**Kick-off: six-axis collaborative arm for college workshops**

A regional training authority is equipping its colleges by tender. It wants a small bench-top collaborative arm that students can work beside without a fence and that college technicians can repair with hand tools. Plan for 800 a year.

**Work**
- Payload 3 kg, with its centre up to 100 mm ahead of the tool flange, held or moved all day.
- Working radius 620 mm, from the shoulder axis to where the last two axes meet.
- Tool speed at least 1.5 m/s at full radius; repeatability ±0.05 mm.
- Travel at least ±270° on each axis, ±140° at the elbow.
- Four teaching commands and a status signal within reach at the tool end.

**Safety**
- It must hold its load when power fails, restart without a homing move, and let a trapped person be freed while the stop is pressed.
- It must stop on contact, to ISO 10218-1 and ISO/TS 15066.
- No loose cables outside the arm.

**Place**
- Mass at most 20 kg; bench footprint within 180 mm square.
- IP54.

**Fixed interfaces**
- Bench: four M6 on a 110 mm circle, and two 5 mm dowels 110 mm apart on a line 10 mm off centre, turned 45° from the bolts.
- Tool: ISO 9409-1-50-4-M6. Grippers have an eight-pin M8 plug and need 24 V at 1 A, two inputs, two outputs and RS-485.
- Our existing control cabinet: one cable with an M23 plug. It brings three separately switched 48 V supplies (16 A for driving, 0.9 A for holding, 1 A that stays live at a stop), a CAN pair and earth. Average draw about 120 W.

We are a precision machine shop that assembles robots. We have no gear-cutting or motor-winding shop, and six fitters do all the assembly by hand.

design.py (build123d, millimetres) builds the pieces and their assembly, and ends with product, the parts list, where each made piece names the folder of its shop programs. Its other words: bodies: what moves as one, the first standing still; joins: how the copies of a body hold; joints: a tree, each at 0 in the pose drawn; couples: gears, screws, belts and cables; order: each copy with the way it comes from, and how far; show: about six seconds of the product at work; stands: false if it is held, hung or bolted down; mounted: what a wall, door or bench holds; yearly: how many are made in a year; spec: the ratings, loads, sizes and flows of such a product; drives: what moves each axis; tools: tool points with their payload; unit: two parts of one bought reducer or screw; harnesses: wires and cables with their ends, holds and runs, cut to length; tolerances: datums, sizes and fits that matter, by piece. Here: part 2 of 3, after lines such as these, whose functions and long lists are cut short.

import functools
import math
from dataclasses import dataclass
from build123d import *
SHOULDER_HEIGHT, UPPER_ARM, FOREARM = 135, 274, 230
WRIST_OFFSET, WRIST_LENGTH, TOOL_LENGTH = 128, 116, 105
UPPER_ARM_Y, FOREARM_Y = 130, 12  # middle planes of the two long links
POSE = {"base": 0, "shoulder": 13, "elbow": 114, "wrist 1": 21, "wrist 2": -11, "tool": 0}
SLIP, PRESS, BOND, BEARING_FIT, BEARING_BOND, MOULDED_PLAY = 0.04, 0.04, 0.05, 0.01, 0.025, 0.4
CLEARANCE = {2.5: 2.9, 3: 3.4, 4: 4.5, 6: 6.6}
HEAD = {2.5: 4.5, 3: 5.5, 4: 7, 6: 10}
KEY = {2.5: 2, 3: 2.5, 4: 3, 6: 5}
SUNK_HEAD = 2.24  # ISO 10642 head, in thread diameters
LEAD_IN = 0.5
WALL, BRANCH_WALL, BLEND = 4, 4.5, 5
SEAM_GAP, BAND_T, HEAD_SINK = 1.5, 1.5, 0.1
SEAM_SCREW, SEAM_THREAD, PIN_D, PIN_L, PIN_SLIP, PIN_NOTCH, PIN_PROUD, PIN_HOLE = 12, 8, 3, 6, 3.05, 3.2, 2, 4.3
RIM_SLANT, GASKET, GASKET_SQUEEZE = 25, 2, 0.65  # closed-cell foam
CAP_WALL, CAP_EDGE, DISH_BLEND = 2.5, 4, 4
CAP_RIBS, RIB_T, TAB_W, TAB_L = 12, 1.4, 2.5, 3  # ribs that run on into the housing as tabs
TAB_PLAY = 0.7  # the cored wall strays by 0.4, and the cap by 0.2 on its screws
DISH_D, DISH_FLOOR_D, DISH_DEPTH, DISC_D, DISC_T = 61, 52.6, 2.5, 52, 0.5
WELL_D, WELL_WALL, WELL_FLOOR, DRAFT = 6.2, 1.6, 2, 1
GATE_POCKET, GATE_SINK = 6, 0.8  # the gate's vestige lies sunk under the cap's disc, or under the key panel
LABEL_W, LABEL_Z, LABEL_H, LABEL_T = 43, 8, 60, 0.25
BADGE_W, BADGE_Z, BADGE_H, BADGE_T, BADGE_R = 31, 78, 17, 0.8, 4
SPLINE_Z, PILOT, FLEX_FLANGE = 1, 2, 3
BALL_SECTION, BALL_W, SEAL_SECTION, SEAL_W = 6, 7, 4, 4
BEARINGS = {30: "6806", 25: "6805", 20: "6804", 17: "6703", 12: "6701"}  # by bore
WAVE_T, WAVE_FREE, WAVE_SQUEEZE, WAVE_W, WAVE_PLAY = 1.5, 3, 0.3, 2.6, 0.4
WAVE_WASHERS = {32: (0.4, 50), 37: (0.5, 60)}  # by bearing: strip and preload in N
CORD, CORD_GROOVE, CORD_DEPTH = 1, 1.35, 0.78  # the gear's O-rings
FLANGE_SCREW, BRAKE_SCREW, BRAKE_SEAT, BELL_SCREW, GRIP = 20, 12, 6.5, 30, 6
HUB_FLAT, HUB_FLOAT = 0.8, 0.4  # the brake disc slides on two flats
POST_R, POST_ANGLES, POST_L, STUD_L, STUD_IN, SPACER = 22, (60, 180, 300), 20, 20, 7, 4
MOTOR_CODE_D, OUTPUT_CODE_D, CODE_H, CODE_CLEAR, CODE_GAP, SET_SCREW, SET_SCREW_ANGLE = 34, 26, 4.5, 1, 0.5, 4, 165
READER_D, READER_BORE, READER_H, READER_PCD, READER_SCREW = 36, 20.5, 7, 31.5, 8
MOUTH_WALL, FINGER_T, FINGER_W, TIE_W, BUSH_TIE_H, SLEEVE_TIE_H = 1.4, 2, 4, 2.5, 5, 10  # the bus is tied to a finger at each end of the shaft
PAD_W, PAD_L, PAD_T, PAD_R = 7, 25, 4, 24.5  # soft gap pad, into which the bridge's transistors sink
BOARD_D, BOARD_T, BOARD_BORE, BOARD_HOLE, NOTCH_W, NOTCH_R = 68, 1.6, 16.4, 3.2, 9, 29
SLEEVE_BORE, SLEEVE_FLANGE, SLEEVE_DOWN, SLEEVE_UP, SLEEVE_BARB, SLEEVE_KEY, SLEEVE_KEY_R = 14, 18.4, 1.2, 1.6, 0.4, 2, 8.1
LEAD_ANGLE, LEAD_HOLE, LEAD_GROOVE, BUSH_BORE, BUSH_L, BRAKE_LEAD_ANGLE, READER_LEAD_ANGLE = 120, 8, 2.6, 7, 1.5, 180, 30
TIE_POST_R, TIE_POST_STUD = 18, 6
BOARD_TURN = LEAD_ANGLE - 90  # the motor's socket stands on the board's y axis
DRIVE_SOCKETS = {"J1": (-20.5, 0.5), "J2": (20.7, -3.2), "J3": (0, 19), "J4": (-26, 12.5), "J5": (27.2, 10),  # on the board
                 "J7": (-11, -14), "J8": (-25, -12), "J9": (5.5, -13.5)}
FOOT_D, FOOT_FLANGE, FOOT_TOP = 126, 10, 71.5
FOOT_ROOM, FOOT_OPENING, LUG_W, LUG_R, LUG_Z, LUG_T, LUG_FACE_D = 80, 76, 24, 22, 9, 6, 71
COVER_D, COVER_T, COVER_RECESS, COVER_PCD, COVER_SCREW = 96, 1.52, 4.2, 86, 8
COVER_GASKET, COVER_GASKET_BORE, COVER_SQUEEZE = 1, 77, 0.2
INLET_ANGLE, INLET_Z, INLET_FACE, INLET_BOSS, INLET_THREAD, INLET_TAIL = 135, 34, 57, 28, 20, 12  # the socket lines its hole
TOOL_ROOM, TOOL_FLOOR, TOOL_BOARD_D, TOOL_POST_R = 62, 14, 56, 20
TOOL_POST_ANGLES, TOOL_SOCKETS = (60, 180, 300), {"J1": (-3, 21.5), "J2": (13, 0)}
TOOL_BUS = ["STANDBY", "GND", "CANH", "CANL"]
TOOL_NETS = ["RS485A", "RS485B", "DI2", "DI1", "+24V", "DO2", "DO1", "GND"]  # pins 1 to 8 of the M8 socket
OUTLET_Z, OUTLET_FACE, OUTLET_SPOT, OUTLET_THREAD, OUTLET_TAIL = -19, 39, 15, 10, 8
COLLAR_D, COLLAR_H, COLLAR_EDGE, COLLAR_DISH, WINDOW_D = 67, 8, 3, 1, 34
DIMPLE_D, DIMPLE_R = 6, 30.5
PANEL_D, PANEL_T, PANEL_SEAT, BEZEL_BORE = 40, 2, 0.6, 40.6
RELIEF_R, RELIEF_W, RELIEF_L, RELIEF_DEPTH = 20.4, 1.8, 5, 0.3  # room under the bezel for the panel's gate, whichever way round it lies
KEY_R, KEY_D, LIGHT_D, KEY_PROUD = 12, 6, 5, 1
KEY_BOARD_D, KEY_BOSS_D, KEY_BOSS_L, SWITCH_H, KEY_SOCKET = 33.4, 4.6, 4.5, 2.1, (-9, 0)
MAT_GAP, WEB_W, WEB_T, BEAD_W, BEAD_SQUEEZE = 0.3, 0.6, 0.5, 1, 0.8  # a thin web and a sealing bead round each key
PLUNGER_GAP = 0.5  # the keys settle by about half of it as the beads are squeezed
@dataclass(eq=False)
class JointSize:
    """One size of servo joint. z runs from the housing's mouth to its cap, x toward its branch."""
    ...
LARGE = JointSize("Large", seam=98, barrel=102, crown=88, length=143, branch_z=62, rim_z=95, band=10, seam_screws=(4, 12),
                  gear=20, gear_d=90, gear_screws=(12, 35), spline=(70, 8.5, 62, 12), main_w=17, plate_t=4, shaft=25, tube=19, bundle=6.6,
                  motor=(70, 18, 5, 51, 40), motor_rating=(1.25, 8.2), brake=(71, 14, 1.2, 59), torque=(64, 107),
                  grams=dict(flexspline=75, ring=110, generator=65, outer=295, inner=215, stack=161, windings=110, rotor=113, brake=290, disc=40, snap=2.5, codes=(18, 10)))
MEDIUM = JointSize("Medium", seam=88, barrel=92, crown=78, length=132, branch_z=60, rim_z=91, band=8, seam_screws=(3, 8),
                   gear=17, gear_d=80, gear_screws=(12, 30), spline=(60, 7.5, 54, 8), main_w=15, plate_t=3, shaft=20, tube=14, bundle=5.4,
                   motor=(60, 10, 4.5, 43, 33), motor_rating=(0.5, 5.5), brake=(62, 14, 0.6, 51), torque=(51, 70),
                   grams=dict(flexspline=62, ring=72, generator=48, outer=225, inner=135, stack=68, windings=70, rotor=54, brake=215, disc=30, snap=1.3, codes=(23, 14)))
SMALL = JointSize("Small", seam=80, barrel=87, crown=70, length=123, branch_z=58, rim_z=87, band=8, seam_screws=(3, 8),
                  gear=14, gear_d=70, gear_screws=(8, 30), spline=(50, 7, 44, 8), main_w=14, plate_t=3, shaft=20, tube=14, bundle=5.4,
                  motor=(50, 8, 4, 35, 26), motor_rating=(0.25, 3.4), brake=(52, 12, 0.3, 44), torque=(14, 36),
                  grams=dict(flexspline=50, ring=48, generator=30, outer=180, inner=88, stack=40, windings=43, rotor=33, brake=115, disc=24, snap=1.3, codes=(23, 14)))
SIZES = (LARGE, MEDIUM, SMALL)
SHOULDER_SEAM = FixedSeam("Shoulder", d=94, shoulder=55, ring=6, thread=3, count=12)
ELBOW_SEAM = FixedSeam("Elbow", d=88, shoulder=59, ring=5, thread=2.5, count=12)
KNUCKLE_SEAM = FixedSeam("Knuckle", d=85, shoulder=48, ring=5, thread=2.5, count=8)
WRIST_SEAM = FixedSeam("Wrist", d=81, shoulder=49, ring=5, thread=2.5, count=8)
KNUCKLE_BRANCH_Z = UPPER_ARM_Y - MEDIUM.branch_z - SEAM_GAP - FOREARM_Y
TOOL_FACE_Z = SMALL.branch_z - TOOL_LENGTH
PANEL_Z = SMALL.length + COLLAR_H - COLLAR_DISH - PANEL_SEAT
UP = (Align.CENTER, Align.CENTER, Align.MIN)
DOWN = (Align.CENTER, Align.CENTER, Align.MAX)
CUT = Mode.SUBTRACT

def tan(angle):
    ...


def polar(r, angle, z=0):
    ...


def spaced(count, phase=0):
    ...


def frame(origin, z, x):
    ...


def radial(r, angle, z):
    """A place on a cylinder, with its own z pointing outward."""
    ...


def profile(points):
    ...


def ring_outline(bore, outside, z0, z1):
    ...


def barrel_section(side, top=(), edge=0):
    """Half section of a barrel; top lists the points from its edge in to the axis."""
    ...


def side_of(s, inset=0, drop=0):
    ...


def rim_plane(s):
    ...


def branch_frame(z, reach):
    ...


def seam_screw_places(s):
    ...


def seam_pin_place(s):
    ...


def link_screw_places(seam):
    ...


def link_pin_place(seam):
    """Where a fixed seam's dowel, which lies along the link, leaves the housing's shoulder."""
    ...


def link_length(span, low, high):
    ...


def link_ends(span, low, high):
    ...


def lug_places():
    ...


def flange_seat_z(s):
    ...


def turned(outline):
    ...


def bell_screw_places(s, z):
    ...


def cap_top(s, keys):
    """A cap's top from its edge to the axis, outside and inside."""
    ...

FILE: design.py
def cap_body(s, keys=False):
    """The outside of a cap, less its screw wells, before the slanted cut."""
    seat = s.post_z + POST_L + WELL_FLOOR
    with BuildPart() as body:
        revolve(barrel_section(side_of(s), cap_top(s, keys)[0], 1 if keys else CAP_EDGE), Axis.Z)
        if keys:
            fillet(body.edges().filter_by(GeomType.CIRCLE).group_by(Axis.Z)[-1].sort_by(SortBy.RADIUS)[-1], COLLAR_EDGE)
        else:
            fillet(body.edges().filter_by(GeomType.CIRCLE).group_by(Axis.Z)[-1].sort_by(SortBy.RADIUS)[0], DISH_BLEND)
        with Locations(*[polar(POST_R, a, seat) for a in POST_ANGLES]):
            Cone(WELL_D / 2, WELL_D / 2 + 30 * tan(DRAFT), 30, align=UP, mode=CUT)
            Cylinder(CLEARANCE[3] / 2, WELL_FLOOR, align=DOWN, mode=CUT)
        if keys:
            with Locations((0, 0, s.length + COLLAR_H - 2)):
                with PolarLocations(DIMPLE_R, 4, 45):
                    Cone(DIMPLE_D / 2 - 0.5, DIMPLE_D / 2, 3, align=UP, mode=CUT)
            with BuildSketch(Plane.XY.offset(PANEL_Z - RELIEF_DEPTH)):
                with PolarLocations(RELIEF_R, 4):
                    SlotOverall(RELIEF_L, RELIEF_W, rotation=90)
            extrude(amount=PANEL_T, mode=CUT)
    return body.part


def rim_point(s, inset, angle):
    """Radius and height at which the barrel, less inset, meets the slanted rim."""
    side, low, high = Edge.make_bezier(*side_of(s, inset)), 0, 1
    for _ in range(16):
        r, z, _ = side.position_at((low + high) / 2)
        low, high = ((low + high) / 2, high) if z < s.rim_z + polar(r, angle)[0] * tan(RIM_SLANT) else (low, (low + high) / 2)
    return r, z


@functools.cache
def cap_ribs(s):
    """Each rib, and the tab in which it ends inside the housing's rim. The tabs lead the cap in and stop it under a knock; its screws place it."""
    ribs = []
    for angle in spaced(CAP_RIBS, 0.5):
        wall, z = rim_point(s, WALL, angle)
        height = s.length - z + TAB_L
        with BuildPart() as rib:
            for level, grow in ((0, 0), (height, height * tan(DRAFT))):
                with BuildSketch(Plane.XY.offset(level)):
                    Rectangle(2 * TAB_W + grow, RIB_T + grow)
            loft(ruled=True)
        with BuildPart() as tab:
            with BuildSketch(Plane.XZ):
                Polygon((-2 * TAB_W, 0), (-0.8, 0), (-0.02, TAB_L - 1), (0.04, 2 * TAB_L), (-2 * TAB_W, 2 * TAB_L), align=None)
            extrude(amount=RIB_T, both=True)
            add(rib.part, mode=Mode.INTERSECT)
        at = Rot(0, 0, angle) * Pos(wall - TAB_PLAY, 0, z - TAB_L)
        ribs.append((at * rib.part, at * tab.part))
    return ribs


def cap_room(s, keys=False):
    boss = WELL_D / 2 + WELL_WALL
    with BuildPart() as room:
        revolve(barrel_section(side_of(s, CAP_WALL, CAP_WALL), cap_top(s, keys)[1], 0 if keys else 1.5), Axis.Z)
        with Locations(*[polar(POST_R, a, s.post_z + POST_L) for a in POST_ANGLES]):
            Cone(boss, boss + 30 * tan(DRAFT), 30, align=UP, mode=CUT)
        add([rib for rib, _ in cap_ribs(s)], mode=CUT)
        if keys:
            with Locations((0, 0, PANEL_Z)):
                Cone(WINDOW_D / 2 + 0.1, WINDOW_D / 2, 3, align=DOWN)
                with Locations(((WINDOW_D - GATE_POCKET) / 2 + GATE_SINK, 0)):
                    Cone(GATE_POCKET / 2 + 0.1, GATE_POCKET / 2, 3, align=DOWN)
    return room.part


def cap(s, keys=False):
    with BuildPart() as part:
        add(cap_body(s, keys))
        add(cap_room(s, keys), mode=CUT)
        split(bisect_by=rim_plane(s).offset(GASKET - GASKET_SQUEEZE))
        add([tab for _, tab in cap_ribs(s)])
    return part.part


def make_large_cap():
    return cap(LARGE)


def make_medium_cap():
    return cap(MEDIUM)


def make_small_cap():
    return cap(SMALL)


def make_key_cap():
    return cap(SMALL, keys=True)


def rim_outline(s, inset):
    """The barrel's outline on its slanted rim, laid flat."""
    points = [polar(rim_point(s, inset, angle)[0], angle) for angle in spaced(72)]
    return [(x * math.hypot(1, tan(RIM_SLANT)), y) for x, y, _ in points]


def gasket_outlines(s):
    return rim_outline(s, 0.4), rim_outline(s, WALL - 0.2)


def gasket(s):
    outer, inner = gasket_outlines(s)
    with BuildPart() as part:
        with BuildSketch():
            for points, mode in ((outer, Mode.ADD), (inner, CUT)):
                with BuildLine():
                    Spline(*points, periodic=True)
                make_face(mode=mode)
        extrude(amount=GASKET)
    return part.part


def make_large_gasket():
    return gasket(LARGE)


def make_medium_gasket():
    return gasket(MEDIUM)


def make_small_gasket():
    return gasket(SMALL)


def make_cap_disc():
    with BuildPart() as part:
        Cylinder(DISC_D / 2, DISC_T, align=UP)
    return part.part


def make_panel_bezel():
    return turned(ring_outline(BEZEL_BORE, DISC_D, 0, DISC_T))


def key_places():
    return [polar(KEY_R, a) for a in spaced(4)]


def key_screw_places():
    return [polar(KEY_R, a) for a in spaced(4, 0.5)]


def make_key_panel():
    with BuildPart() as part:
        Cone(PANEL_D / 2, PANEL_D / 2 - PANEL_T * tan(3), PANEL_T, align=UP)
        fillet(part.edges().sort_by(Axis.Z)[-1], 1)
        with Locations(*key_places()):
            Cylinder(KEY_D / 2 + 0.2, PANEL_T, align=UP, mode=CUT)
        Cylinder(LIGHT_D / 2 + 0.2, PANEL_T, align=UP, mode=CUT)
        with Locations(*key_screw_places()):
            Cone(KEY_BOSS_D / 2 - KEY_BOSS_L * tan(DRAFT), KEY_BOSS_D / 2, KEY_BOSS_L, align=DOWN)
            with Locations((0, 0, 0.9)):
                Cone(0.9, 0.85, KEY_BOSS_L + 0.9, align=DOWN, mode=CUT)
    return part.part


def key_bead(size):
    """At its free height; the panel's underside is z = 0."""
    inner = size / 2 + WEB_W
    with BuildPart() as bead:
        revolve(profile(ring_outline(2 * inner, 2 * (inner + BEAD_W), -MAT_GAP, BEAD_SQUEEZE)), Axis.Z)
        fillet(bead.edges().filter_by(GeomType.CIRCLE).group_by(Axis.Z)[-1], 0.35)
    return bead.part


def make_keypad():
    """A closed skin under each opening of the panel. The beads stand on solid rubber, which the board presses up; the bosses pass outside them."""
    with BuildPart() as part:
        with Locations((0, 0, -KEY_BOSS_L)):
            Cylinder(KEY_BOARD_D / 2, KEY_BOSS_L - MAT_GAP, align=UP)
        for size, spots in ((KEY_D, key_places()), (LIGHT_D, [(0, 0, 0)])):
            with Locations(*spots):
                add(key_bead(size))
                with Locations((0, 0, -MAT_GAP - WEB_T)):
                    Cylinder(size / 2 + WEB_W, KEY_BOSS_L, align=DOWN, mode=CUT)  # room for the switch or the light
                    Cylinder(size / 2, WEB_T + MAT_GAP + PANEL_T + KEY_PROUD, align=UP)
        fillet(part.edges().group_by(Axis.Z)[-1], 0.5)
        with Locations(*key_places()):
            Cylinder(1.2, KEY_BOSS_L - SWITCH_H - PLUNGER_GAP, align=DOWN)  # plunger
        with Locations(*key_screw_places()):
            Hole(KEY_BOSS_D / 2 + 0.05, KEY_BOSS_L)
    return part.part


def make_keypad_board():
    with BuildPart() as part:
        with BuildSketch():
            Circle(KEY_BOARD_D / 2)
            with Locations(*key_screw_places()):
                Circle(1.2, mode=CUT)
        extrude(amount=BOARD_T)
    return part.part


def sticker(width, z, height, thickness, corner):
    """A film that lies on the back of a large barrel."""
    with BuildPart() as part:
        with BuildSketch(Plane.YZ.offset(-LARGE.barrel / 4)):
            with Locations((0, z + height / 2)):
                RectangleRounded(width, height, corner)
        extrude(amount=-LARGE.barrel / 2)
        revolve(Rot(0, 0, 180) * barrel_section(side_of(LARGE, -thickness)), Axis.Z, mode=Mode.INTERSECT)
        revolve(Rot(0, 0, 180) * barrel_section(side_of(LARGE)), Axis.Z, mode=CUT)
    return part.part


def make_rating_label():
    return sticker(LABEL_W, LABEL_Z, LABEL_H, LABEL_T, 2)


def make_type_badge():
    return sticker(BADGE_W, BADGE_Z, BADGE_H, BADGE_T, BADGE_R)


# ================================================================ boards
def notch_ends(edge, centre, width, angle):
    """Where a round notch meets a round edge of the drive board."""
    r = edge / 2
    half = math.degrees(math.acos((r ** 2 + centre ** 2 - (width / 2) ** 2) / (2 * r * centre)))
    return [polar(r, angle + side * half) for side in (-1, 1)]


def make_drive_board():
    with BuildPart() as part:
        with BuildSketch():
            Circle(BOARD_D / 2)
            Circle(BOARD_BORE / 2, mode=CUT)
            with Locations((0, -SLEEVE_KEY_R)):
                Circle(SLEEVE_KEY / 2, mode=CUT)
            with Locations(polar(NOTCH_R + NOTCH_W / 2, -BOARD_TURN)):  # way for the harness into the branch
                Circle(NOTCH_W / 2, mode=CUT)
            with Locations(*[polar(POST_R, a - BOARD_TURN) for a in POST_ANGLES]):
                Circle(BOARD_HOLE / 2, mode=CUT)
        extrude(amount=BOARD_T)
    return part.part


def make_tool_board():
    with BuildPart() as part:
        with BuildSketch():
            Circle(TOOL_BOARD_D / 2)
            with Locations(*[polar(TOOL_POST_R, a) for a in TOOL_POST_ANGLES]):
                Circle(BOARD_HOLE / 2, mode=CUT)
        extrude(amount=BOARD_T)
    return part.part


# ================================================================ bought: hat-type strain wave unit, in its joint's frame
def drilled_ring(outline, pcd, count, hole, z0, z1):
    with BuildPart() as part:
        revolve(profile(outline), Axis.Z)
        with Locations((0, 0, z0)):
            with PolarLocations(pcd / 2, count):
                Cylinder(hole / 2, z1 - z0, align=UP, mode=CUT)
    return part.part


def cord_groove(bore, z, side):
    """An O-ring's groove in a face, from its inner edge outward."""
    inner, outer = (bore + CORD - CORD_GROOVE) / 2, (bore + CORD + CORD_GROOVE) / 2
    return [(inner, z), (inner, z + side * CORD_DEPTH), (outer, z + side * CORD_DEPTH), (outer, z)]


def make_o_ring(bore):
    with BuildPart() as part:
        Torus((bore + CORD) / 2, CORD / 2)
    return part.part


def make_flexspline(s):
    r, brim, z = s.pitch_d / 2, (s.spline_d + 1) / 2, s.flex_z
    outline = [(r - 0.9, SPLINE_Z + 0.5), (r, SPLINE_Z + 0.5), (r, s.main_z), (r - 0.4, s.main_z + 1), (r - 0.4, z + 0.5), (brim, z + 0.5), (brim, z),
               (s.gear_d / 2, z), (s.gear_d / 2, s.plate_z), *cord_groove(s.cords[1], s.plate_z, -1)[::-1], (brim, s.plate_z), (brim, z + 1), (r - 0.9, z + 1)]
    return drilled_ring(outline, s.gear_pcd, s.gear_screws[0], 3.5, z, s.plate_z)


def make_rigid_ring(s):
    bore, r = s.pitch_d / 2 + 0.05, (s.spline_d - SLIP) / 2
    outline = [(bore, SPLINE_Z), *cord_groove(s.cords[0], SPLINE_Z, 1), (r, SPLINE_Z, LEAD_IN), (r, s.main_z), (bore, s.main_z)]
    return drilled_ring(outline, s.spline_pcd, s.spline_n, 3.5, SPLINE_Z, s.main_z)


def make_wave_generator(s):
    bore, r, z = s.cam_bore / 2, s.pitch_d / 2 - 0.95, SPLINE_Z + 1
    return turned([(bore, z), (r - 3.5, z), (r - 3.5, z + 1), (r - 1, z + 1), (r - 1, z), (r, z), (r, s.main_z), (r - 1, s.main_z),
                   (r - 1, s.main_z - 1), (r - 3.5, s.main_z - 1), (r - 3.5, s.main_z), (bore + 3, s.main_z), (bore + 3, s.main_z + 2), (bore, s.main_z + 2, 0.2)])


def raceway(s, play):
    """The vee of the crossed rollers, from the output side inward."""
    r, z = s.spline_d / 2 + play, s.main_z + s.main_w * 0.6
    return [(r, z - 3), (r + 3, z), (r, z + 3)]


def make_main_outer_ring(s):
    r, seal = s.spline_d / 2 + 0.05, s.spline_d / 2 + 3.5
    outline = [(seal, s.main_z), (s.gear_d / 2, s.main_z, 0.3), (s.gear_d / 2, s.flex_z), (r, s.flex_z), *raceway(s, 0.05)[::-1],
               (r, s.main_z + SEAL_W), (seal, s.main_z + SEAL_W)]
    return drilled_ring(outline, s.gear_pcd, s.gear_screws[0], 3.5, s.main_z, s.flex_z)


def make_main_inner_ring(s):
    bore, r = s.pitch_d / 2 + 1, s.spline_d / 2
    outline = [(bore, s.main_z), (r, s.main_z), *raceway(s, 0), (r, s.flex_z - 0.5), (bore, s.flex_z - 0.5)]
    return drilled_ring(outline, s.spline_pcd, s.spline_n, 3, s.main_z, s.main_z + GRIP + 2)


def lip_seal(shaft, outside, z):
    r, out = shaft / 2, outside / 2
    return turned([(r + 0.6, z), (out, z, 0.3), (out, z + SEAL_W, 0.3), (out - 1, z + SEAL_W), (out - 1, z + 1), (r + 1.4, z + 1), (r + 1, z + 3), (r, z + 3), (r, z + 2.2)])


def make_main_seal(s):
    return lip_seal(s.spline_d, s.spline_d + 7, s.main_z)


def make_shaft_seal(shaft):
    return lip_seal(shaft, shaft + 2 * SEAL_SECTION, 0)


# ================================================================ bought: motor, brake, encoders, bearings
def make_stator(s):
    with BuildPart() as part:
        revolve(profile([(s.gap_d / 2, 0), (s.stator_d / 2, 0, 0.3), (s.stator_d / 2, s.stack, 0.3), (s.gap_d / 2, s.stack)]), Axis.Z)
        with PolarLocations(s.gap_d / 2, 18, 10):
            Box(2.4, 1.2, s.stack, align=UP, mode=CUT)  # slot mouths
    return part.part


def make_windings(s):
    inner, outer, top = s.gap_d / 2 + 1.3, s.stator_d / 2 - 2, s.stack + s.winding
    with BuildPart() as part:
        revolve(profile([(inner, 0), (inner, -s.winding, 1), (outer, -s.winding, 1), (outer, 0)]), Axis.Z)
        revolve(profile([(inner, s.stack), (outer, s.stack), (outer, top, 1), (inner, top, 1)]), Axis.Z)
    return part.part


def make_rotor(s):
    r = s.gap_d / 2 - 0.6
    with BuildPart() as part:
        revolve(profile([(s.rotor_bore / 2, -2, 0.3), (r, -2), (r, s.stack + 2), (s.rotor_bore / 2, s.stack + 2, 0.3)]), Axis.Z)
        with Locations((0, 0, -2)):
            with PolarLocations(r, 20, 9):
                Box(4, 0.5, s.stack + 4, align=UP, mode=CUT)  # between the magnets
    return part.part


def make_brake(s):
    """Three holes hold it; the end bell's screws pass freely through three more."""
    bore, r, length, slot = s.shaft / 2 + 3.5, s.brake[0] / 2, s.brake[1], s.brake_pcd / 2 - 2.5
    with BuildPart() as part:
        revolve(profile([(bore, 0), (r, 0, 0.3), (r, length, 0.3), (bore, length), (bore, 4), (slot, 4), (slot, 2), (bore, 2)]), Axis.Z)
        with Locations((0, 0, length)):
            with PolarLocations(s.brake_pcd / 2, 3, 30):
                CounterBoreHole(CLEARANCE[3] / 2, 3.1, length - BRAKE_SEAT, length)
        with Locations(*bell_screw_places(s, length)):
            Hole(4 / 2, length)
    return part.part


def make_brake_disc(s):
    hub, r, start, end = s.shaft / 2 + 3, s.brake_pcd / 2 - 3, 1 + HUB_FLOAT, s.brake[1] + CODE_CLEAR - HUB_FLOAT
    with BuildPart() as part:
        revolve(profile([(0, start), (hub, start), (hub, 2.1), (r, 2.1), (r, 3.9), (hub, 3.9), (hub, end), (0, end)]), Axis.Z)
        with BuildSketch():
            Circle(s.hub_bore / 2)
            Rectangle(s.shaft, s.hub_flats, mode=Mode.INTERSECT)
        extrude(amount=end, mode=CUT)
    return part.part


def make_encoder_reader():
    """Reads the motor's ring with its front face, and the output's ring with the floor of its recess."""
    r, recess, floor = (READER_D - SLIP) / 2, OUTPUT_CODE_D / 2 + CODE_GAP, CODE_H + CODE_CLEAR
    with BuildPart() as part:
        revolve(profile([(recess, 0), (r, 0), (r, READER_H, 0.3), (READER_BORE / 2, READER_H), (READER_BORE / 2, floor), (recess, floor)]), Axis.Z)
        with Locations(*[polar(READER_PCD / 2, a, READER_H) for a in POST_ANGLES]):
            Hole(2.5 / 2, GRIP)
    return part.part


def code_ring(bore, outside):
    """Stands against its shaft's shoulder, and is held by a set screw."""
    with BuildPart() as part:
        revolve(profile([(bore / 2, 0, 0.2), (outside / 2, 0), (outside / 2, CODE_H), (bore / 2, CODE_H)]), Axis.Z)
        with Locations(radial(bore / 2 - 1, SET_SCREW_ANGLE, CODE_H / 2)):
            Cylinder(2.5 / 2, outside, align=UP, mode=CUT)
    return part.part


def make_motor_code_ring(s):
    return code_ring(s.motor_code_bore, MOTOR_CODE_D)


def make_output_code_ring(s):
    return code_ring(s.output_code_bore, OUTPUT_CODE_D)


def ball_track(r, width):
    return [(r, 0.3 * width), (r - 0.08 * width, 0.43 * width), (r - 0.08 * width, 0.57 * width), (r, 0.7 * width)]


def make_ball_inner(bore, section=BALL_SECTION, width=BALL_W):
    r = bore / 2 + 0.32 * section
    return turned([(bore / 2, 0, 0.3), (r, 0), *ball_track(r, width), (r, width), (bore / 2, width, 0.3)])


def make_ball_outer(bore, section=BALL_SECTION, width=BALL_W):
    r, seal = bore / 2 + section, bore / 2 + 0.32 * section + 0.05
    return turned([(seal, 0), (r, 0, 0.3), (r, width, 0.3), (seal, width), *ball_track(seal, width)[::-1]])  # ring, balls and seals as one


def make_snap_ring(s):
    """A flat ring without lugs, as it sits in its groove. It holds the rotor in the front bearing against the wave generator's thrust."""
    with BuildPart() as part:
        with BuildSketch():
            Circle(s.groove_d / 2 + s.snap_w)
            Circle(s.groove_d / 2, mode=CUT)
            Rectangle(s.front_d, 2 * s.snap_w, align=(Align.MIN, Align.CENTER), mode=CUT)
        extrude(amount=s.snap_t)
    return part.part


def make_wave_washer(bearing):
    """Three waves that hang from z = 0, drawn a little into the ring that they press on."""
    strip, outside = WAVE_WASHERS[bearing][0], (bearing - WAVE_PLAY) / 2
    wave = (WAVE_T + WAVE_SQUEEZE - strip) / 2
    edges = [Edge.make_spline([polar(r, a, wave * (math.cos(math.radians(3 * a)) - 1)) for a in spaced(36)], periodic=True) for r in (outside - WAVE_W, outside)]
    with BuildPart() as part:
        extrude(Face.make_surface_from_curves(*edges), amount=strip, dir=(0, 0, -1))
    return part.part


# ================================================================ bought: fasteners and sockets
def make_cap_screw(d, length):
    with BuildPart() as part:
        revolve(profile([(0, -length), (d / 2, -length, 0.1 * d), (d / 2, 0), (HEAD[d] / 2, 0), (HEAD[d] / 2, d, 0.1 * d), (0, d)]), Axis.Z)
        with BuildSketch(Plane.XY.offset(d)):
            RegularPolygon(KEY[d] / 2, 6, major_radius=False)
        extrude(amount=-0.55 * d, mode=CUT)
    return part.part


def make_sunk_screw(d, length):
    head = SUNK_HEAD * d / 2
    with BuildPart() as part:
        revolve(profile([(0, -length), (d / 2, -length, 0.1 * d), (d / 2, d / 2 - head), (head, 0), (0, 0)]), Axis.Z)
        with BuildSketch():
            RegularPolygon((KEY[d] - 0.5) / 2, 6, major_radius=False)
        extrude(amount=-0.44 * d, mode=CUT)
    return part.part


def make_button_screw():
    with BuildPart() as part:
        revolve(profile([(0, -COVER_SCREW), (1.5, -COVER_SCREW, 0.35), (1.5, 0), (2.85, 0), (2.85, 0.25), (2.3, 1.05), (1.3, 1.65), (0, 1.65)]), Axis.Z)
        with BuildSketch(Plane.XY.offset(1.65)):
            RegularPolygon(1, 6, major_radius=False)
        extrude(amount=-1, mode=CUT)
    return part.part


def make_tapping_screw():
    with BuildPart() as part:
        revolve(profile([(0, -6.5), (0.2, -6.5), (1.1, -4.75), (1.1, 0), (2.1, 0), (2.1, 1.05), (1.4, 1.8), (0, 1.8)]), Axis.Z)
        with Locations((0, 0, 1.8)):
            Box(2.2, 0.5, 1.9, mode=CUT)
            Box(0.5, 2.2, 1.9, mode=CUT)
    return part.part


def make_set_screw():
    with BuildPart() as part:
        revolve(profile([(0, -SET_SCREW), (2.5 / 2, -SET_SCREW, 0.3), (2.5 / 2, 0), (0, 0)]), Axis.Z)
        with BuildSketch():
            RegularPolygon(1.3 / 2, 6, major_radius=False)
        extrude(amount=-1.5, mode=CUT)
    return part.part


def make_stud():
    return turned([(0, -STUD_L), (1.5, -STUD_L, 0.35), (1.5, 0), (0, 0)])


def make_dowel():
    return turned([(0, 0), (PIN_D / 2, 0, 0.3), (PIN_D / 2, PIN_L, 0.3), (0, PIN_L)])


def make_spacer():
    return turned(ring_outline(3.2, 6, 0, SPACER))


def make_gap_pad():
    with BuildPart() as part:
        Box(PAD_W, PAD_L, PAD_T, align=UP)
    return part.part


def make_lead_bush():
    return turned(ring_outline(BUSH_BORE, LEAD_HOLE - BOND, 0, BUSH_L))


def make_standoff(stud=0):
    with BuildPart() as part:
        with BuildSketch():
            RegularPolygon(5.5 / 2, 6, major_radius=False)
        extrude(amount=POST_L)
        with Locations((0, 0, POST_L)):
            Hole(3 / 2, 7 if stud else POST_L)
        if stud:
            Cylinder(3 / 2, stud, align=DOWN)
    return part.part


def make_panel_socket(thread, tail, nut, nose, length, pins):
    """A round sealed socket, screwed in from outside; its seat is z = 0."""
    with BuildPart() as part:
        with BuildSketch():
            RegularPolygon(nut / 2, 6, major_radius=False)
        extrude(amount=3)
        Cylinder(nose / 2, length, align=UP)
        Cylinder(thread / 2, tail, align=DOWN)
        with Locations((0, 0, length)):
            Hole(nose / 2 - 1, length - 4)
        with Locations((0, 0, 4)):
            with PolarLocations(nose / 4, pins):
                Cylinder(nose / 20, length - 5, align=UP)
    return part.part


# ================================================================ where everything stands
def point(place, *xyz):
    return [round(v, 4) for v in (place * Pos(*(xyz or (0, 0, 0)))).position]


def way(place, *xyz):
    return [round(v, 6) for v in (place * Pos(*xyz)).position - place.position]


SHOULDER = Pos(0, 0, SHOULDER_HEIGHT)
UPPER = SHOULDER * Rot(0, POSE["shoulder"], 0)
FORE = UPPER * Pos(0, 0, UPPER_ARM) * Rot(0, POSE["elbow"], 0)
WRIST = FORE * Pos(0, 0, FOREARM) * Rot(0, POSE["wrist 1"], 0)
HAND = WRIST * Pos(0, WRIST_OFFSET, WRIST_LENGTH) * Rot(0, 0, POSE["wrist 2"])
Y, Z = Vector(0, 1, 0), Vector(0, 0, 1)


@dataclass(eq=False)
class Servo:
    """One joint: its housing and its output flange, each with a frame and the link that carries it."""
    name: str
    size: JointSize
    housing: str
    case: Location
    case_link: str
    out: Location
    out_link: str
    housing_turns: bool = False  # the output flange is the side nearer the base


base_mouth = frame((0, 0, FOOT_TOP + SEAM_GAP), Z, Y)

shoulder_mouth = frame((0, UPPER_ARM_Y - LARGE.branch_z, 0), Y, Z)
elbow_mouth = frame((0, UPPER_ARM_Y - MEDIUM.branch_z, 0), Y, Z)
pitch_mouth = frame((0, FOREARM_Y + SMALL.branch_z, 0), -Y, -Z)
yaw_mouth = frame((0, 0, SMALL.branch_z - WRIST_LENGTH), -Z, -Y)
tool_mouth = frame((0, SMALL.branch_z, 0), -Y, -Z)
SERVOS = J1, J2, J3, J4, J5, J6 = (
    Servo("base", LARGE, "Base housing", base_mouth, "shoulder", base_mouth, "foot", housing_turns=True),
    Servo("shoulder", LARGE, "Shoulder housing", UPPER * shoulder_mouth, "upper arm", SHOULDER * shoulder_mouth, "shoulder", housing_turns=True),
    Servo("elbow", MEDIUM, "Elbow housing", UPPER * Pos(0, 0, UPPER_ARM) * elbow_mouth * Rot(0, 0, 180), "upper arm", FORE * elbow_mouth, "forearm"),
    Servo("wrist 1", SMALL, "Forearm housing", FORE * Pos(0, 0, FOREARM) * pitch_mouth, "forearm", WRIST * pitch_mouth, "wrist"),
    Servo("wrist 2", SMALL, "Wrist housing", WRIST * Pos(0, WRIST_OFFSET, WRIST_LENGTH) * yaw_mouth, "wrist", HAND * yaw_mouth, "hand"),
    Servo("tool", SMALL, "Wrist housing", HAND * tool_mouth, "hand", HAND * tool_mouth, "flange"),
)
KNUCKLE = J3.out * Pos(0, 0, -SEAM_GAP) * Rot(180, 0, 0)
UPPER_TUBE = J2.case * branch_frame(LARGE.branch_z, SHOULDER_SEAM.shoulder)
FORE_TUBE = KNUCKLE * branch_frame(KNUCKLE_BRANCH_Z, KNUCKLE_SEAM.shoulder)
ELBOW_POST = J3.out * Pos(TIE_POST_R, 0, MEDIUM.flange_z) * Rot(180, 0, 0)
INLET = radial(INLET_FACE, INLET_ANGLE, INLET_Z)
OUTLET = J6.out * radial(OUTLET_FACE, 0, OUTLET_Z)
EARTH = lug_places()[1] * Pos(0, 0, -LUG_T) * Rot(180, 0, 0)
TOOL_DECK = J6.out * Pos(0, 0, TOOL_FACE_Z + TOOL_FLOOR + SPACER + BOARD_T)
PANEL = J6.case * Pos(0, 0, PANEL_Z)

places, bodies, joins = {}, {"foot": []}, []


def fit(piece, link, place, onto=None, by=None):
    """Adds one copy of a piece to a link, with its join if it has one, and gives the copy's name."""
    places.setdefault(piece, []).append(place)
    name = f"{piece}-{len(places[piece])}"
    bodies.setdefault(link, []).append(name)
    if onto:
        joins.append([name, onto, by])
    return name


def step(names, place, side, travel):
    """A step of assembly along a place's z axis."""
    return {"put": [names] if isinstance(names, str) else names, "from": way(place, 0, 0, side), "travel": travel}


def group(name, steps, place, side, travel):
    return [{"group": name, "steps": steps}, step("@" + name, place, side, travel)]


def deck(j):
    """The top face of a drive board."""
    return j.case * Pos(0, 0, j.size.post_z) * Rot(0, 0, BOARD_TURN)


def flange_face(j):
    """The outer face of an output flange, with z pointing away from the joint."""
    return j.out * Pos(0, 0, j.size.flange_z) * Rot(180, 0, 0)


def build_servo(j):
    """Places the pieces of one joint, and gives the steps that build it on the bench."""
    s, size, spin = j.size, j.size.name, j.name + " rotor"
    fixed = lambda piece, z=0, *join: fit(piece, j.case_link, j.case * Pos(0, 0, z), *join)
    driven = lambda piece, z=0, *join: fit(piece, j.out_link, j.out * Pos(0, 0, z), *join)
    running = lambda piece, z=0, *join: fit(piece, spin, j.case * Pos(0, 0, z), *join)
    on_posts = lambda piece, z: [fit(piece, j.case_link, j.case * Pos(*polar(POST_R, a, z))) for a in POST_ANGLES]
    front = lambda names, travel=130: step(names, j.case, -1, travel)
    rear = lambda names, travel=70: step(names, j.case, 1, travel)
    head, ball, tail, flip = BEARINGS[s.front_d], BEARINGS[s.shaft], BEARINGS[s.tail_d], Rot(180, 0, 0)

    j.shell, cup, plate = fixed(j.housing), fixed(f"{size} cartridge"), fixed(f"{size} support plate")
    shaft, bell = running(f"{size} rotor shaft"), fixed(f"{size} end bell")
    j.stator, j.windings = fixed(f"{size} stator", s.stack_z, cup, "glue"), fixed(f"{size} windings", s.stack_z)
    j.rotor = running(f"{size} rotor", s.stack_z, shaft, "glue")
    front_ball = [running(f"Bearing {head} inner", s.front_ball_z, shaft, "press"), fixed(f"Bearing {head} outer", s.front_ball_z, plate, "glue")]
    rear_ball = [running(f"Bearing {ball} inner", s.rear_ball_z, shaft, "press"), fixed(f"Bearing {ball} outer", s.rear_ball_z)]  # floats against the wave washer
    j.flexspline, j.generator = fixed(f"{size} flexspline"), running(f"{size} wave generator", 0, shaft, "press")
    j.rigid_ring = driven(f"{size} rigid ring")
    gear = [j.flexspline, j.generator, j.rigid_ring, fixed(f"{size} crossed roller outer ring"), driven(f"{size} crossed roller inner ring"), fixed(f"{size} lip seal")]
    j.flange = driven(f"{size} output flange")
    tube = driven(f"{size} output shaft", 0, j.flange, "glue")
    j.bush = fit("Large cable bush" if s is LARGE else "Small cable bush", j.out_link, flange_face(j), tube, "glue")
    j.brake, j.board = fixed(f"{size} brake", s.brake_z), fit("Drive board", j.case_link, j.case * Pos(0, 0, s.board_z) * Rot(0, 0, BOARD_TURN))
    j.reader, j.posts, j.sleeve = fixed("Encoder reader", s.reader_z), on_posts("Standoff", s.post_z), fit("Cable sleeve", j.case_link, deck(j) * Pos(0, 0, -BOARD_T), j.board, "snap")
    rear_seal = fit(f"Shaft seal {s.track_d}", j.case_link, j.case * Pos(0, 0, s.seal_z) * flip, plate, "press")  # its lip faces the grease, like the front seal's
    pin = j.out * seam_pin_place(s)
    lead_hole = j.case * radial((s.stator_d + BOND) / 2, LEAD_ANGLE, s.lead_z)

    def ring_steps(kind, link, bore, z):
        """The set screw faces the low side of the housing's rim."""
        screw = j.case * radial(bore / 2 + SET_SCREW - BEARING_BOND / 2, SET_SCREW_ANGLE, z + CODE_H / 2)
        return [rear(fit(f"{kind} code ring {bore}", link, j.case * Pos(0, 0, z))), step(fit("Set screw", link, screw), screw, 1, 15)]

    return [
        {"put": [j.shell]},
        *group(f"{j.name} motor", [
            {"put": [cup]},
            step(fit("Lead bush", j.case_link, lead_hole, cup, "glue"), lead_hole, 1, 15),
            front([j.stator, j.windings]),
            front(fixed(f"Wave washer {s.ball_d}", s.rear_ball_z + BALL_W + WAVE_T)),
            *group(f"{j.name} rotor set", [{"put": [shaft]}, rear(j.rotor), rear(rear_ball), front(front_ball),
                                           front(running(f"Snap ring {s.front_d}", s.front_ball_z - s.snap_t), 40)], j.case, -1, 100),
            *group(f"{j.name} support", [{"put": [plate]}, front(rear_seal, 20)], j.case, -1, 60),
        ], j.case, -1, 110),
        *group(f"{j.name} gear", [{"put": gear}, front(driven(f"O-ring {s.cords[0]}", SPLINE_Z + CORD_DEPTH / 2), 10),
                                  rear(fixed(f"O-ring {s.cords[1]}", s.plate_z - CORD_DEPTH / 2), 10)], j.case, -1, 130),
        front([fit(f"Gear screw M3x{s.gear_screws[1]}", j.case_link, j.case * Pos(*polar(s.gear_pcd / 2, a, s.main_z)) * flip) for a in spaced(s.gear_screws[0])], 60),
        front(fixed(f"{size} seam gasket", s.gland_l - GASKET, j.shell, "glue"), 20),
        front(fixed(f"{size} sliding ring"), 20),
        *group(f"{j.name} output", [{"put": [j.flange]}, rear(driven(f"Shaft seal {s.nose_d}", SPLINE_Z - SEAL_W - 0.5, j.flange, "press"), 20),
                                    front(tube), front(driven(f"{size} liner", 0, tube, "glue")), front(j.bush, 20)], j.case, -1, 130),
        front([fit("Flange screw", j.out_link, j.out * Pos(*polar(s.spline_pcd / 2, a, flange_seat_z(s))) * flip) for a in spaced(s.spline_n)], 40),
        step(fit("Dowel", j.out_link, pin, j.flange, "press"), pin, 1, 15),
        rear([j.brake, running(f"{size} brake disc", s.brake_z)]),
        rear([fit("Brake screw", j.case_link, j.case * Pos(*polar(s.brake_pcd / 2, a, s.brake_z + BRAKE_SEAT))) for a in spaced(3, 0.25)]),
        *ring_steps("Motor", spin, s.motor_code_bore, s.motor_code_z),
        *ring_steps("Output", j.out_link, s.output_code_bore, s.output_code_z),
        *group(f"{j.name} encoder", [
            {"put": [bell]},
            front(j.reader, 40),
            rear([fit("Reader screw", j.case_link, j.case * Pos(*polar(READER_PCD / 2, a, s.bell_z))) for a in POST_ANGLES], 20),
        ], j.case, 1, 70),
        rear([fit("Bell screw", j.case_link, j.case * Pos(*p)) for p in bell_screw_places(s, s.bell_screw_z)]),
        rear([driven(f"Bearing {tail} inner", s.tail_ball_z, tube, "press"), fixed(f"Bearing {tail} outer", s.tail_ball_z, bell, "glue")]),  # comes off with the bell
        rear(on_posts("Stud", s.bell_z - STUD_IN + STUD_L)),
        rear(fit("Gap pad", j.case_link, j.case * Rot(0, 0, LEAD_ANGLE) * Pos(PAD_R, 0, s.bell_z), bell, "glue")),
        rear(on_posts("Spacer", s.board_z - SPACER)),
        rear(j.board),
        rear(j.sleeve),
        rear(j.posts),
    ]


def close_turning_seam(j):
    """Radial screws and band between an output flange and the casting that it sits in."""
    s = j.size
    screws = [j.out * p for p in seam_screw_places(s)]
    j.band = fit(f"{s.name} band", j.out_link, j.out)
    return [*[step(fit(f"Seam screw M{s.seam_screws[0]}", j.out_link, p), p, 1, 15) for p in screws],
            {"put": [j.band], "in_place": "opened"}]  # a closed band, stretched and slid along the limb into its rebate


def pin_fixed_seam(seam, at, link, stub):
    return step(fit("Dowel", link, at * link_pin_place(seam) * Pos(0, 0, PIN_PROUD - PIN_L), stub, "press"), at, 1, 20)


def close_fixed_seam(seam, at, link):
    screws = [at * p for p in link_screw_places(seam)]
    return [*[step(fit(f"Link screw M{seam.thread}", link, p), p, 1, 15) for p in screws],
            {"put": [fit(f"{seam.name} ring", link, at)], "in_place": "opened"}]  # a closed ring, stretched and slid into its groove


def close_cap(j, piece):
    s = j.size
    j.cap = fit(piece, j.case_link, j.case)
    screws = [fit("Cap screw", j.case_link, j.case * Pos(*polar(POST_R, a, s.post_z + POST_L + WELL_FLOOR))) for a in POST_ANGLES]
    foam = fit(f"{s.name} gasket", j.case_link, j.case * Location(rim_plane(s)), j.shell, "glue")
    return [step(foam, j.case, 1, 70), step(j.cap, j.case, 1, 70), step(screws, j.case, 1, 40)]


def build_arm():
    """Places every piece, and gives the order of assembly from the foot to the caps."""
    floor, flip = Location(), Rot(180, 0, 0)
    bench = {j: build_servo(j) for j in SERVOS}
    upper_top = UPPER_TUBE * link_ends(UPPER_ARM, SHOULDER_SEAM, ELBOW_SEAM)[1][1]
    fore_top = FORE_TUBE * link_ends(FOREARM, KNUCKLE_SEAM, WRIST_SEAM)[1][1]
    foot, upper, knuckle = fit("Foot", "foot", floor), fit("Upper arm", "upper arm", UPPER_TUBE), fit("Knuckle", "forearm", KNUCKLE)
    fore, tool = fit("Forearm", "forearm", FORE_TUBE), fit("Tool flange", "flange", J6.out)
    joins.extend([tube, stub, "glue"] for tube, stub in ((upper, J2.shell), (upper, J3.shell), (fore, knuckle), (fore, J4.shell)))
    tool_floor = TOOL_FACE_Z + TOOL_FLOOR
    in_tool = lambda piece, z: [fit(piece, "flange", J6.out * Pos(*polar(TOOL_POST_R, a, z))) for a in TOOL_POST_ANGLES]
    order = [
        {"put": [foot]},
        step(fit("Base socket", "foot", INLET), INLET, 1, 30),
        step(fit("Tie post", "foot", lug_places()[0]), floor, 1, 80),
        *group("base joint", bench[J1], J1.case, 1, 40), *close_turning_seam(J1),
        step(fit("Earth screw", "foot", EARTH * Pos(0, 0, 0.8)), floor, -1, 30),
        *group("shoulder joint", bench[J2], J2.case, 1, 40), *close_turning_seam(J2),
        pin_fixed_seam(SHOULDER_SEAM, UPPER_TUBE, "upper arm", J2.shell),
        step(upper, UPPER_TUBE, 1, 30), *close_fixed_seam(SHOULDER_SEAM, UPPER_TUBE, "upper arm"),
        *group("elbow joint", [*bench[J3], pin_fixed_seam(ELBOW_SEAM, upper_top, "upper arm", J3.shell)], upper_top, -1, 30),
        *close_fixed_seam(ELBOW_SEAM, upper_top, "upper arm"),
        step(fit("Tie post", "forearm", ELBOW_POST), J3.out, -1, 20),
        step(knuckle, KNUCKLE, 1, 50), *close_turning_seam(J3),
        pin_fixed_seam(KNUCKLE_SEAM, FORE_TUBE, "forearm", knuckle),
        step(fore, FORE_TUBE, 1, 30), *close_fixed_seam(KNUCKLE_SEAM, FORE_TUBE, "forearm"),
        *group("wrist 1 joint", [*bench[J4], pin_fixed_seam(WRIST_SEAM, fore_top, "forearm", J4.shell)], fore_top, -1, 30),
        *close_fixed_seam(WRIST_SEAM, fore_top, "forearm"),
        *group("wrist 2 joint", bench[J5], J4.out, -1, 30), *close_turning_seam(J4),
        *group("tool joint", bench[J6], J5.out, -1, 30), *close_turning_seam(J5),
        *group("tool end", [
            {"put": [tool]},
            step(in_tool("Spacer", tool_floor), J6.out, 1, 40),
            step(fit("Tool board", "flange", J6.out * Pos(0, 0, tool_floor + SPACER)), J6.out, 1, 40),
            step(in_tool("Board screw", tool_floor + SPACER + BOARD_T), J6.out, 1, 50),
            step(fit("Tool socket", "flange", OUTLET), OUTLET, 1, 20),
        ], J6.out, -1, 30), *close_turning_seam(J6),
    ]
    for j in SERVOS[:5]:
        order += close_cap(j, f"{j.size.name} cap")
        order.append(step(fit("Cap disc", j.case_link, j.case * Pos(0, 0, j.size.length - DISH_DEPTH), j.cap, "glue"), j.case, 1, 10))
    order += close_cap(J6, "Key cap")
    key_board = PANEL * Pos(0, 0, -KEY_BOSS_L - BOARD_T)
    gasket_z = COVER_RECESS - COVER_GASKET
    cover_z = gasket_z + COVER_SQUEEZE - COVER_T
    return order + [
        *group("key unit", [
            {"put": [fit("Key panel", "hand", PANEL, J6.cap, "glue")]},
            step(fit("Keypad", "hand", PANEL), PANEL, -1, 20),
            step(fit("Keypad board", "hand", key_board), PANEL, -1, 20),
            step([fit("Panel screw", "hand", key_board * Pos(*p) * flip) for p in key_screw_places()], PANEL, -1, 20),
        ], PANEL, 1, 30),
        step(fit("Panel bezel", "hand", PANEL * Pos(0, 0, PANEL_SEAT), J6.cap, "glue"), PANEL, 1, 10),
        step(fit("Foot gasket", "foot", Pos(0, 0, gasket_z)), floor, -1, 30),
        step(fit("Foot cover", "foot", Pos(0, 0, cover_z)), floor, -1, 30),
        step([fit("Cover screw", "foot", Pos(*polar(COVER_PCD / 2, a, cover_z)) * flip) for a in spaced(4, 0.5)], floor, -1, 30),
        {"put": [fit("Rating label", "shoulder", J1.case, J1.shell, "glue"), fit("Type badge", "shoulder", J1.case, J1.cap, "glue")], "from": way(J1.case, -1, 0, 0), "travel": 20},
    ]


order = build_arm()


def copies(piece, shape):
    return [place * shape for place in places[piece]]


# ================================================================ wiring
# The controller, which is left out, gives three 48 V rails, a CAN pair and earth through the base socket.
# Motor rail (+48V): 16 A without end, 20 A for the seconds of a move with all axes; 16 A slow fuse in the controller. As far as the elbow, it and ground
#   each have six wires of 0.18 mm2, each on a 6 A contact of its own. The elbow's board feeds the wrist (4.6 A, 6 A with one axis at its peak)
#   through an 8 A slow fuse, on two AWG22 and then four AWG26. The braking resistor stays on the arm's side of the contactors.
# Holding rail (HOLD): 0.9 A, 2 A fuse in the controller, AWG26. It feeds only the brakes, behind a 0.5 A fuse and a diode on each board.
# Standby rail (STANDBY): 1 A, 2 A fuse in the controller, AWG26. It feeds the tool board and, behind a 0.5 A fuse on each drive board, the converters:
#   12 V, 0.2 A for the gate drivers, and 3.3 V, 0.3 A for processor, CAN, encoder and keys.
# The stop button has the drives ramp down; then two timed contactors in series cut the motor and holding rails. No motor can feed the holding rail,
#   so the brakes close, whatever a processor does. The standby rail stays on, and with it encoders, bus, the tool's supply and its outputs.
# To free a person while the stop is pressed, the controller's hold-to-run release feeds the holding rail alone, and the chosen joint opens its brake.
#   Without bus or processor, the button under a joint's cap opens its brake from the standby rail.
# Every drive board has the rails on the latching plugs J1 (branch side) and J2 (shaft side), and CAN on J8 and J9. J2's housing goes on after threading.
#   Motor: bridge, J3 (8.2, 5.5 or 3.4 A). Brake: low-side switch, J4 (48 V, 0.15 A). Motor and output encoder: SPI, J5.
# Keys and status light: J7 of the last drive board. Tool socket: 24 V, 1 A (2 A for a second), inputs, outputs and RS-485 from the tool board,
#   which ends the CAN bus in 120 ohms.
# In each joint the bus is tied on the axis at both ends of the shaft, at mid-travel, so it only twists: 2560 degrees a metre each way in the large joints,
#   where its wires bear 2730, and 2970 in the small ones, where they bear 3100. Outside these ties nothing moves.
BUS_PINS = {"J1": ["+48V"] * 6 + ["HOLD"] + ["GND"] * 6 + ["STANDBY"], "J2": ["+48V"] * 6 + ["FUSED"] * 2 + ["GND"] * 6 + ["HOLD", "STANDBY"]}
ENCODER_NETS = ["+3V3", "GND", "SCK", "MISO", "MOSI", "CS_MOTOR", "CS_OUTPUT"]
COLOURS = ["red", "black", "yellow", "green", "blue", "white", "grey"]
LEAD_LENGTHS = {"motor": (98, 98, 93), "brake": (58, 56, 56), "encoder": (56, 56, 56)}  # by joint size
ARM_RAILS, FOREARM_RAILS, WRIST_RAILS = (6, "0.18 mm2"), (2, "AWG22"), (4, "AWG26")  # wires side by side in the motor rail, and as many in ground
HOLD_AMPS, STANDBY_AMPS, TOOL_AMPS = 0.9, 1, 0.6
TWIST_SLACK = 1  # a full turn shortens the bus by so much
TAILS = {"J1": 50, "J8": 39, "J2": 32, "J9": 27}  # from a board's tie to its socket
BRANCH_RUN = {"shoulder": 98, "wrist 1": 80, "wrist 2": 80}  # from a bush to the next board's tie
SPLICE_RUN, INLET_RUN, FOOT_RUN, EARTH_RUN = 16, 55, 55, 76
UPPER_ARM_RUN, KNUCKLE_RUN, FOREARM_RUN, TOOL_RUN, OUTLET_RUN, KEYS_RUN = 340, 24, 275, 100, 21, 80
TIE_OFFSET, TIE_SLANT, BRANCH_TIE_H = 6.5, 35, 11  # beside a standoff, and over the board


def inside(j, r, angle, z):
    return point(j.case, *polar(r, angle, z))


def plug(j, ref):
    return {"board": j.board, "ref": ref}


def unit_leads(j, name, unit, r, angle, z, ref, nets, wire, amps, rise, past):
    """The leads of a motor, brake or encoder: out sideways, up past the board's edge, and down into their socket."""
    s, (x, y) = j.size, DRIVE_SOCKETS[ref]
    socket_r, socket_angle = math.hypot(x, y), math.degrees(math.atan2(y, x)) + BOARD_TURN
    edge = max(BOARD_D / 2 + 2, past - 4)
    lead = {"on": unit, "by": "lead", "at": inside(j, r, angle, z), "out": way(j.case, *polar(1, angle)), "row": way(j.case, *polar(1, angle + 90)),
            "pitch": 2.1 if amps > 1 else 1}
    path = [inside(j, past, angle, z + 12)] if past else [inside(j, edge - 3, angle, z + 1)]
    path += [inside(j, edge, angle, s.post_z), inside(j, edge - 2, socket_angle, s.post_z + rise - 6), inside(j, (edge + socket_r) / 2, socket_angle, s.post_z + rise)]
    return {"name": f"{j.name} {name}", "after": j.posts[0], "ends": {"unit": lead, "board": {**plug(j, ref), "fitted_in_place": unit == j.windings}},
            "runs": [["unit", LEAD_LENGTHS[name][SIZES.index(s)], *path, "board"]],
            "wires": [[net, f"unit.{k}", f"board.{k}", f"{wire} {colour}", amps] for k, (net, colour) in enumerate(zip(nets, COLOURS), 1)]}


def servo_leads(j):
    s = j.size
    return [
        unit_leads(j, "motor", j.windings, s.stator_d / 2 - 2, LEAD_ANGLE, s.lead_z, "J3", "UVW", ("AWG18 PTFE", "AWG20 PTFE", "AWG22 PTFE")[SIZES.index(s)],
                   s.motor_rating[1], 22, s.bell_d / 2 + 2.5),
        unit_leads(j, "brake", j.brake, s.brake[0] / 2, BRAKE_LEAD_ANGLE, s.back_z - 4, "J4", ["COIL", "BRAKE"], "AWG26 PTFE", 0.15, 14, s.bell_d / 2 + 2.5),
        unit_leads(j, "encoder", j.reader, (READER_D - SLIP) / 2, READER_LEAD_ANGLE, s.reader_z + 2.5, "J5", ENCODER_NETS, "AWG30 PTFE", 0.05, 14, 0),
    ]


def over_the_edge(j):
    """From the tie over a drive board, through its notch, into the branch."""
    s = j.size
    edge = max(NOTCH_R + NOTCH_W / 2, s.bell_top_d / 2 + 3.5)
    return [inside(j, NOTCH_R + 1, -25, s.post_z + BRANCH_TIE_H - 4), inside(j, edge, 0, s.board_z), inside(j, s.bell_d / 2 + 4, 0, s.back_z + 2)]


def sleeved(*via):
    return {"via": list(via), "cover": "braid"}


def board_end(j, side, **late):
    """Where a bus ends on a drive board: tied in reach while the cap is off, then parted to the rails' plug and the CAN plug."""
    if side == "branch":
        power, data = "J1", "J8"
        tie = {"tie": j.posts[2], "at": point(deck(j), 0, -POST_R - TIE_OFFSET, BRANCH_TIE_H), "along": way(deck(j), -1, 0, tan(TIE_SLANT))}
    else:
        power, data = "J2", "J9"
        tie = {"tie": j.sleeve, "at": point(deck(j), 0, 0, SLEEVE_TIE_H), "along": way(deck(j), 0, 0, 1)}
    ways = {"J1": [(-14, -23, 17), (-20, -8, 20)], "J8": [(-18, -23, 15)], "J2": [(5, -1, 18), (14, -2, 20.5)], "J9": [(2, -6, 17)]}
    return {"power": {**plug(j, power), "fitted_in_place": side == "shaft", **late}, "pins": BUS_PINS[power],
            "data": {**plug(j, data), "keyed": "either socket will do: both carry the same pair", **late}, "tie": {**tie, **late},
            "tails": [[TAILS[ref], *[point(deck(j), *p) for p in ways[ref]]] for ref in (power, data)]}


def bush_tie(j):
    return {"tie": j.bush, "at": point(flange_face(j), 0, 0, BUSH_TIE_H), "along": way(flange_face(j), 0, 0, 1)}


def post_tie(copy, place):
    return {"tie": copy, "at": point(place, 0, TIE_OFFSET, POST_L / 2 + 3), "along": way(place, 1, 0, 0)}


def through_shaft(j, tie):
    """The straight stretch that twists, from the tie over a drive board to the one on the output flange."""
    s = j.size
    return sleeved(tie, round(s.post_z + SLEEVE_TIE_H - s.flange_z + BUSH_TIE_H + TWIST_SLACK), "bush")


def bus_wires(a, b, rails, amps, feed="+48V"):
    """The wires between two sides, each of which lists its pins by net. The CAN wires are twisted together from end to end."""
    count, size = rails
    nets = [(feed, "+48V", count, f"{size} silicone red", amps), ("GND", "GND", count, f"{size} silicone black", amps + HOLD_AMPS + STANDBY_AMPS),
            ("HOLD", "HOLD", 1, "AWG26 silicone orange", HOLD_AMPS), ("STANDBY", "STANDBY", 1, "AWG26 silicone violet", STANDBY_AMPS),
            ("CANH", "CANH", 1, "AWG28 silicone yellow", 0.05), ("CANL", "CANL", 1, "AWG28 silicone green", 0.05)]
    return [[net if start == net else f"{start}>{net}", a[start][k], b[net][k], wire, round(load / n, 2)] for start, net, n, wire, load in nets for k in range(n)]


def side_pins(key, side):
    pins = {"CANH": [f"{key} data.1"], "CANL": [f"{key} data.2"]}
    for number, net in enumerate(side["pins"], 1):
        pins.setdefault(net, []).append(f"{key}.{number}")
    return pins


def bus(name, after, sides, holds, runs, *load):
    """One section of the rails and the CAN pair, from side a to side b. Its runs join "a tie" to "b tie"."""
    ends, holds, runs = {}, dict(holds), list(runs)
    for key, side in sides.items():
        ends |= {key: side["power"], f"{key} data": side["data"]}
        holds[f"{key} tie"] = side["tie"]
        runs += [[f"{key} tie", *side["tails"][0], key], {"via": [f"{key} tie", *side["tails"][1], f"{key} data"], "cover": "twisted"}]
    wires = bus_wires(*[side_pins(*side) for side in sides.items()], *load) if load else []
    return {"name": name, "after": after, "ends": ends, "holds": holds, "runs": runs, "wires": wires}


def across_seam(j, neighbour, rails, amps):
    """Threaded and tied on the bench, then led into the housing that the joint's output flange sits in."""
    return bus(f"{j.name} bus", j.posts[0], {"a": board_end(j, "shaft"), "b": board_end(neighbour, "branch", after=j.band)}, {"bush": bush_tie(j)},
               [through_shaft(j, "a tie"), sleeved("bush", BRANCH_RUN[j.name], *over_the_edge(neighbour)[::-1], "b tie")], rails, amps)


def base_harness():
    """The socket's two thick leads are spliced to the thin wires in the foot."""
    post, side = lug_places()[0], board_end(J1, "shaft")
    along = way(INLET, 0, 0, -1)
    section = bus("base bus", "Earth screw-1", {"b": side}, {"a tie": post_tie("Tie post-1", post * Rot(0, 0, 90)), "bush": bush_tie(J1)},
                  [["a", SPLICE_RUN, "plus", SPLICE_RUN, "minus", INLET_RUN, point(post, -16, -14, 13), "a tie"], ["a", EARTH_RUN, point(EARTH, -25, 0, 0), "earth"],
                   sleeved("a tie", FOOT_RUN, point(post, -14, 18, 16), "bush"), through_shaft(J1, "b tie")])
    section["ends"] |= {
        "a": {"on": "Base socket-1", "by": "lead", "at": point(INLET, 0, 0, -INLET_TAIL), "out": along, "row": way(INLET, 0, 1, 0),
              "pins": {str(k): point(INLET, *polar(5, a, -INLET_TAIL)) for k, a in enumerate(spaced(8), 1)}},
        "plus": {"by": "splice", "at": point(INLET, 0, 0, -INLET_TAIL - SPLICE_RUN), "along": along},
        "minus": {"by": "splice", "at": point(INLET, 0, 0, -INLET_TAIL - 2 * SPLICE_RUN), "along": along},
        "earth": {"on": "Earth screw-1", "by": "ring M3", "at": point(EARTH), "out": way(EARTH, -1, 0, 0), "row": [0, 0, -1]}}
    inlet = {"+48V": ["plus.1"] * ARM_RAILS[0], "GND": ["minus.1"] * ARM_RAILS[0], "STANDBY": ["a.3"], "HOLD": ["a.5"], "CANH": ["a.6"], "CANL": ["a.7"]}
    section["wires"] = [["+48V", "a.1", "plus.1", "AWG14 silicone red", 16], ["GND", "a.4", "minus.1", "AWG14 silicone black", 16 + HOLD_AMPS + STANDBY_AMPS],
                        ["PE", "a.2", "earth.1", "AWG14 silicone green-yellow"], *bus_wires(inlet, side_pins("b", side), ARM_RAILS, 16)]
    return section


def upper_arm_harness():
    length = link_length(UPPER_ARM, SHOULDER_SEAM, ELBOW_SEAM)
    path = [*over_the_edge(J2), *[point(UPPER_TUBE, 10, 0, z) for z in (5, length - 5)], *over_the_edge(J3)[::-1]]
    return bus("upper arm bus", "Elbow ring-1", {"a": board_end(J2, "branch"), "b": board_end(J3, "branch")}, {},
               [sleeved("a tie", UPPER_ARM_RUN, *path, "b tie")], ARM_RAILS, 8)


def forearm_harness():
    """Tied at the elbow, drawn through knuckle and forearm, and tied over the wrist joint's board."""
    length = link_length(FOREARM, KNUCKLE_SEAM, WRIST_SEAM)
    path = [*[point(FORE_TUBE, 0, 0, z) for z in (5, length - 5)], *over_the_edge(J4)[::-1]]
    return bus("forearm bus", "Tie post-2", {"a": board_end(J3, "shaft"), "b": board_end(J4, "branch", after="Wrist ring-1")},
               {"bush": bush_tie(J3), "elbow": post_tie("Tie post-2", ELBOW_POST)},
               [through_shaft(J3, "a tie"), sleeved("bush", KNUCKLE_RUN, "elbow", FOREARM_RUN, *path, "b tie")], FOREARM_RAILS, 4.6, "FUSED")


def tool_harnesses():
    """The tool's bus ends in a loop, so that it is plugged in before the tool flange goes on."""
    outlet = {"on": "Tool socket-1", "by": "lead", "at": point(OUTLET, 0, 0, -OUTLET_TAIL), "out": way(OUTLET, 0, 0, -1), "row": way(OUTLET, 0, 1, 0), "pitch": 0.9}
    colours = ["white", "brown", "green", "yellow", "grey", "pink", "blue", "red"]
    socket, side = lambda ref: {"board": "Tool board-1", "ref": ref}, board_end(J6, "shaft")
    loop = [point(TOOL_DECK, *p) for p in ((1, -8, 4), (-6, -20, 8), (-21, -12, 9), (-22, 8, 10), (-11, 19, 13))]
    section = bus("tool bus", J6.posts[0], {"a": side}, {"bush": bush_tie(J6)}, [through_shaft(J6, "a tie"), ["bush", TOOL_RUN, *loop, "b"]])
    section["ends"]["b"] = socket("J1")
    section["wires"] = [[net, side_pins("a", side)[net][0], f"b.{k}", f"{size} silicone {colour}", amps] for k, (net, (size, colour, amps)) in enumerate(zip(
        TOOL_BUS, (("AWG26", "violet", TOOL_AMPS), ("AWG26", "black", TOOL_AMPS), ("AWG28", "yellow", 0.05), ("AWG28", "green", 0.05))), 1)]
    return [
        section,
        {"name": "tool socket", "after": "Tool socket-1", "ends": {"a": outlet, "b": socket("J2")},
         "runs": [["a", OUTLET_RUN, point(TOOL_DECK, 19, 0, 12.5), "b"]],
         "wires": [[net, f"a.{k}", f"b.{k}", f"AWG26 PTFE {colour}", 1 if k > 4 else 0.05] for k, (net, colour) in enumerate(zip(TOOL_NETS, colours), 1)]},
        {"name": "keys", "after": J6.band, "ends": {"a": plug(J6, "J7"), "b": {"board": "Keypad board-1", "ref": "J1"}},
         "runs": [["a", KEYS_RUN, *[point(deck(J6), *p) for p in ((-10, -16, 20), (-22, -12, 27), (-20, 3, 27), (-10, 6, 19), (-8, 0, 17))], "b"]],
         "wires": [[net, f"a.{k}", f"b.{k}", f"AWG30 PTFE {colour}", 0.02] for k, (net, colour) in enumerate(zip(("+3V3", "GND", "KEYS", "LIGHT"), COLOURS), 1)]},
    ]


harnesses = [
    *[leads for j in SERVOS for leads in servo_leads(j)],
    base_harness(), across_seam(J2, J1, ARM_RAILS, 14), upper_arm_harness(), forearm_harness(),
    across_seam(J4, J5, WRIST_RAILS, 3.2), across_seam(J5, J6, WRIST_RAILS, 2), *tool_harnesses(),
]
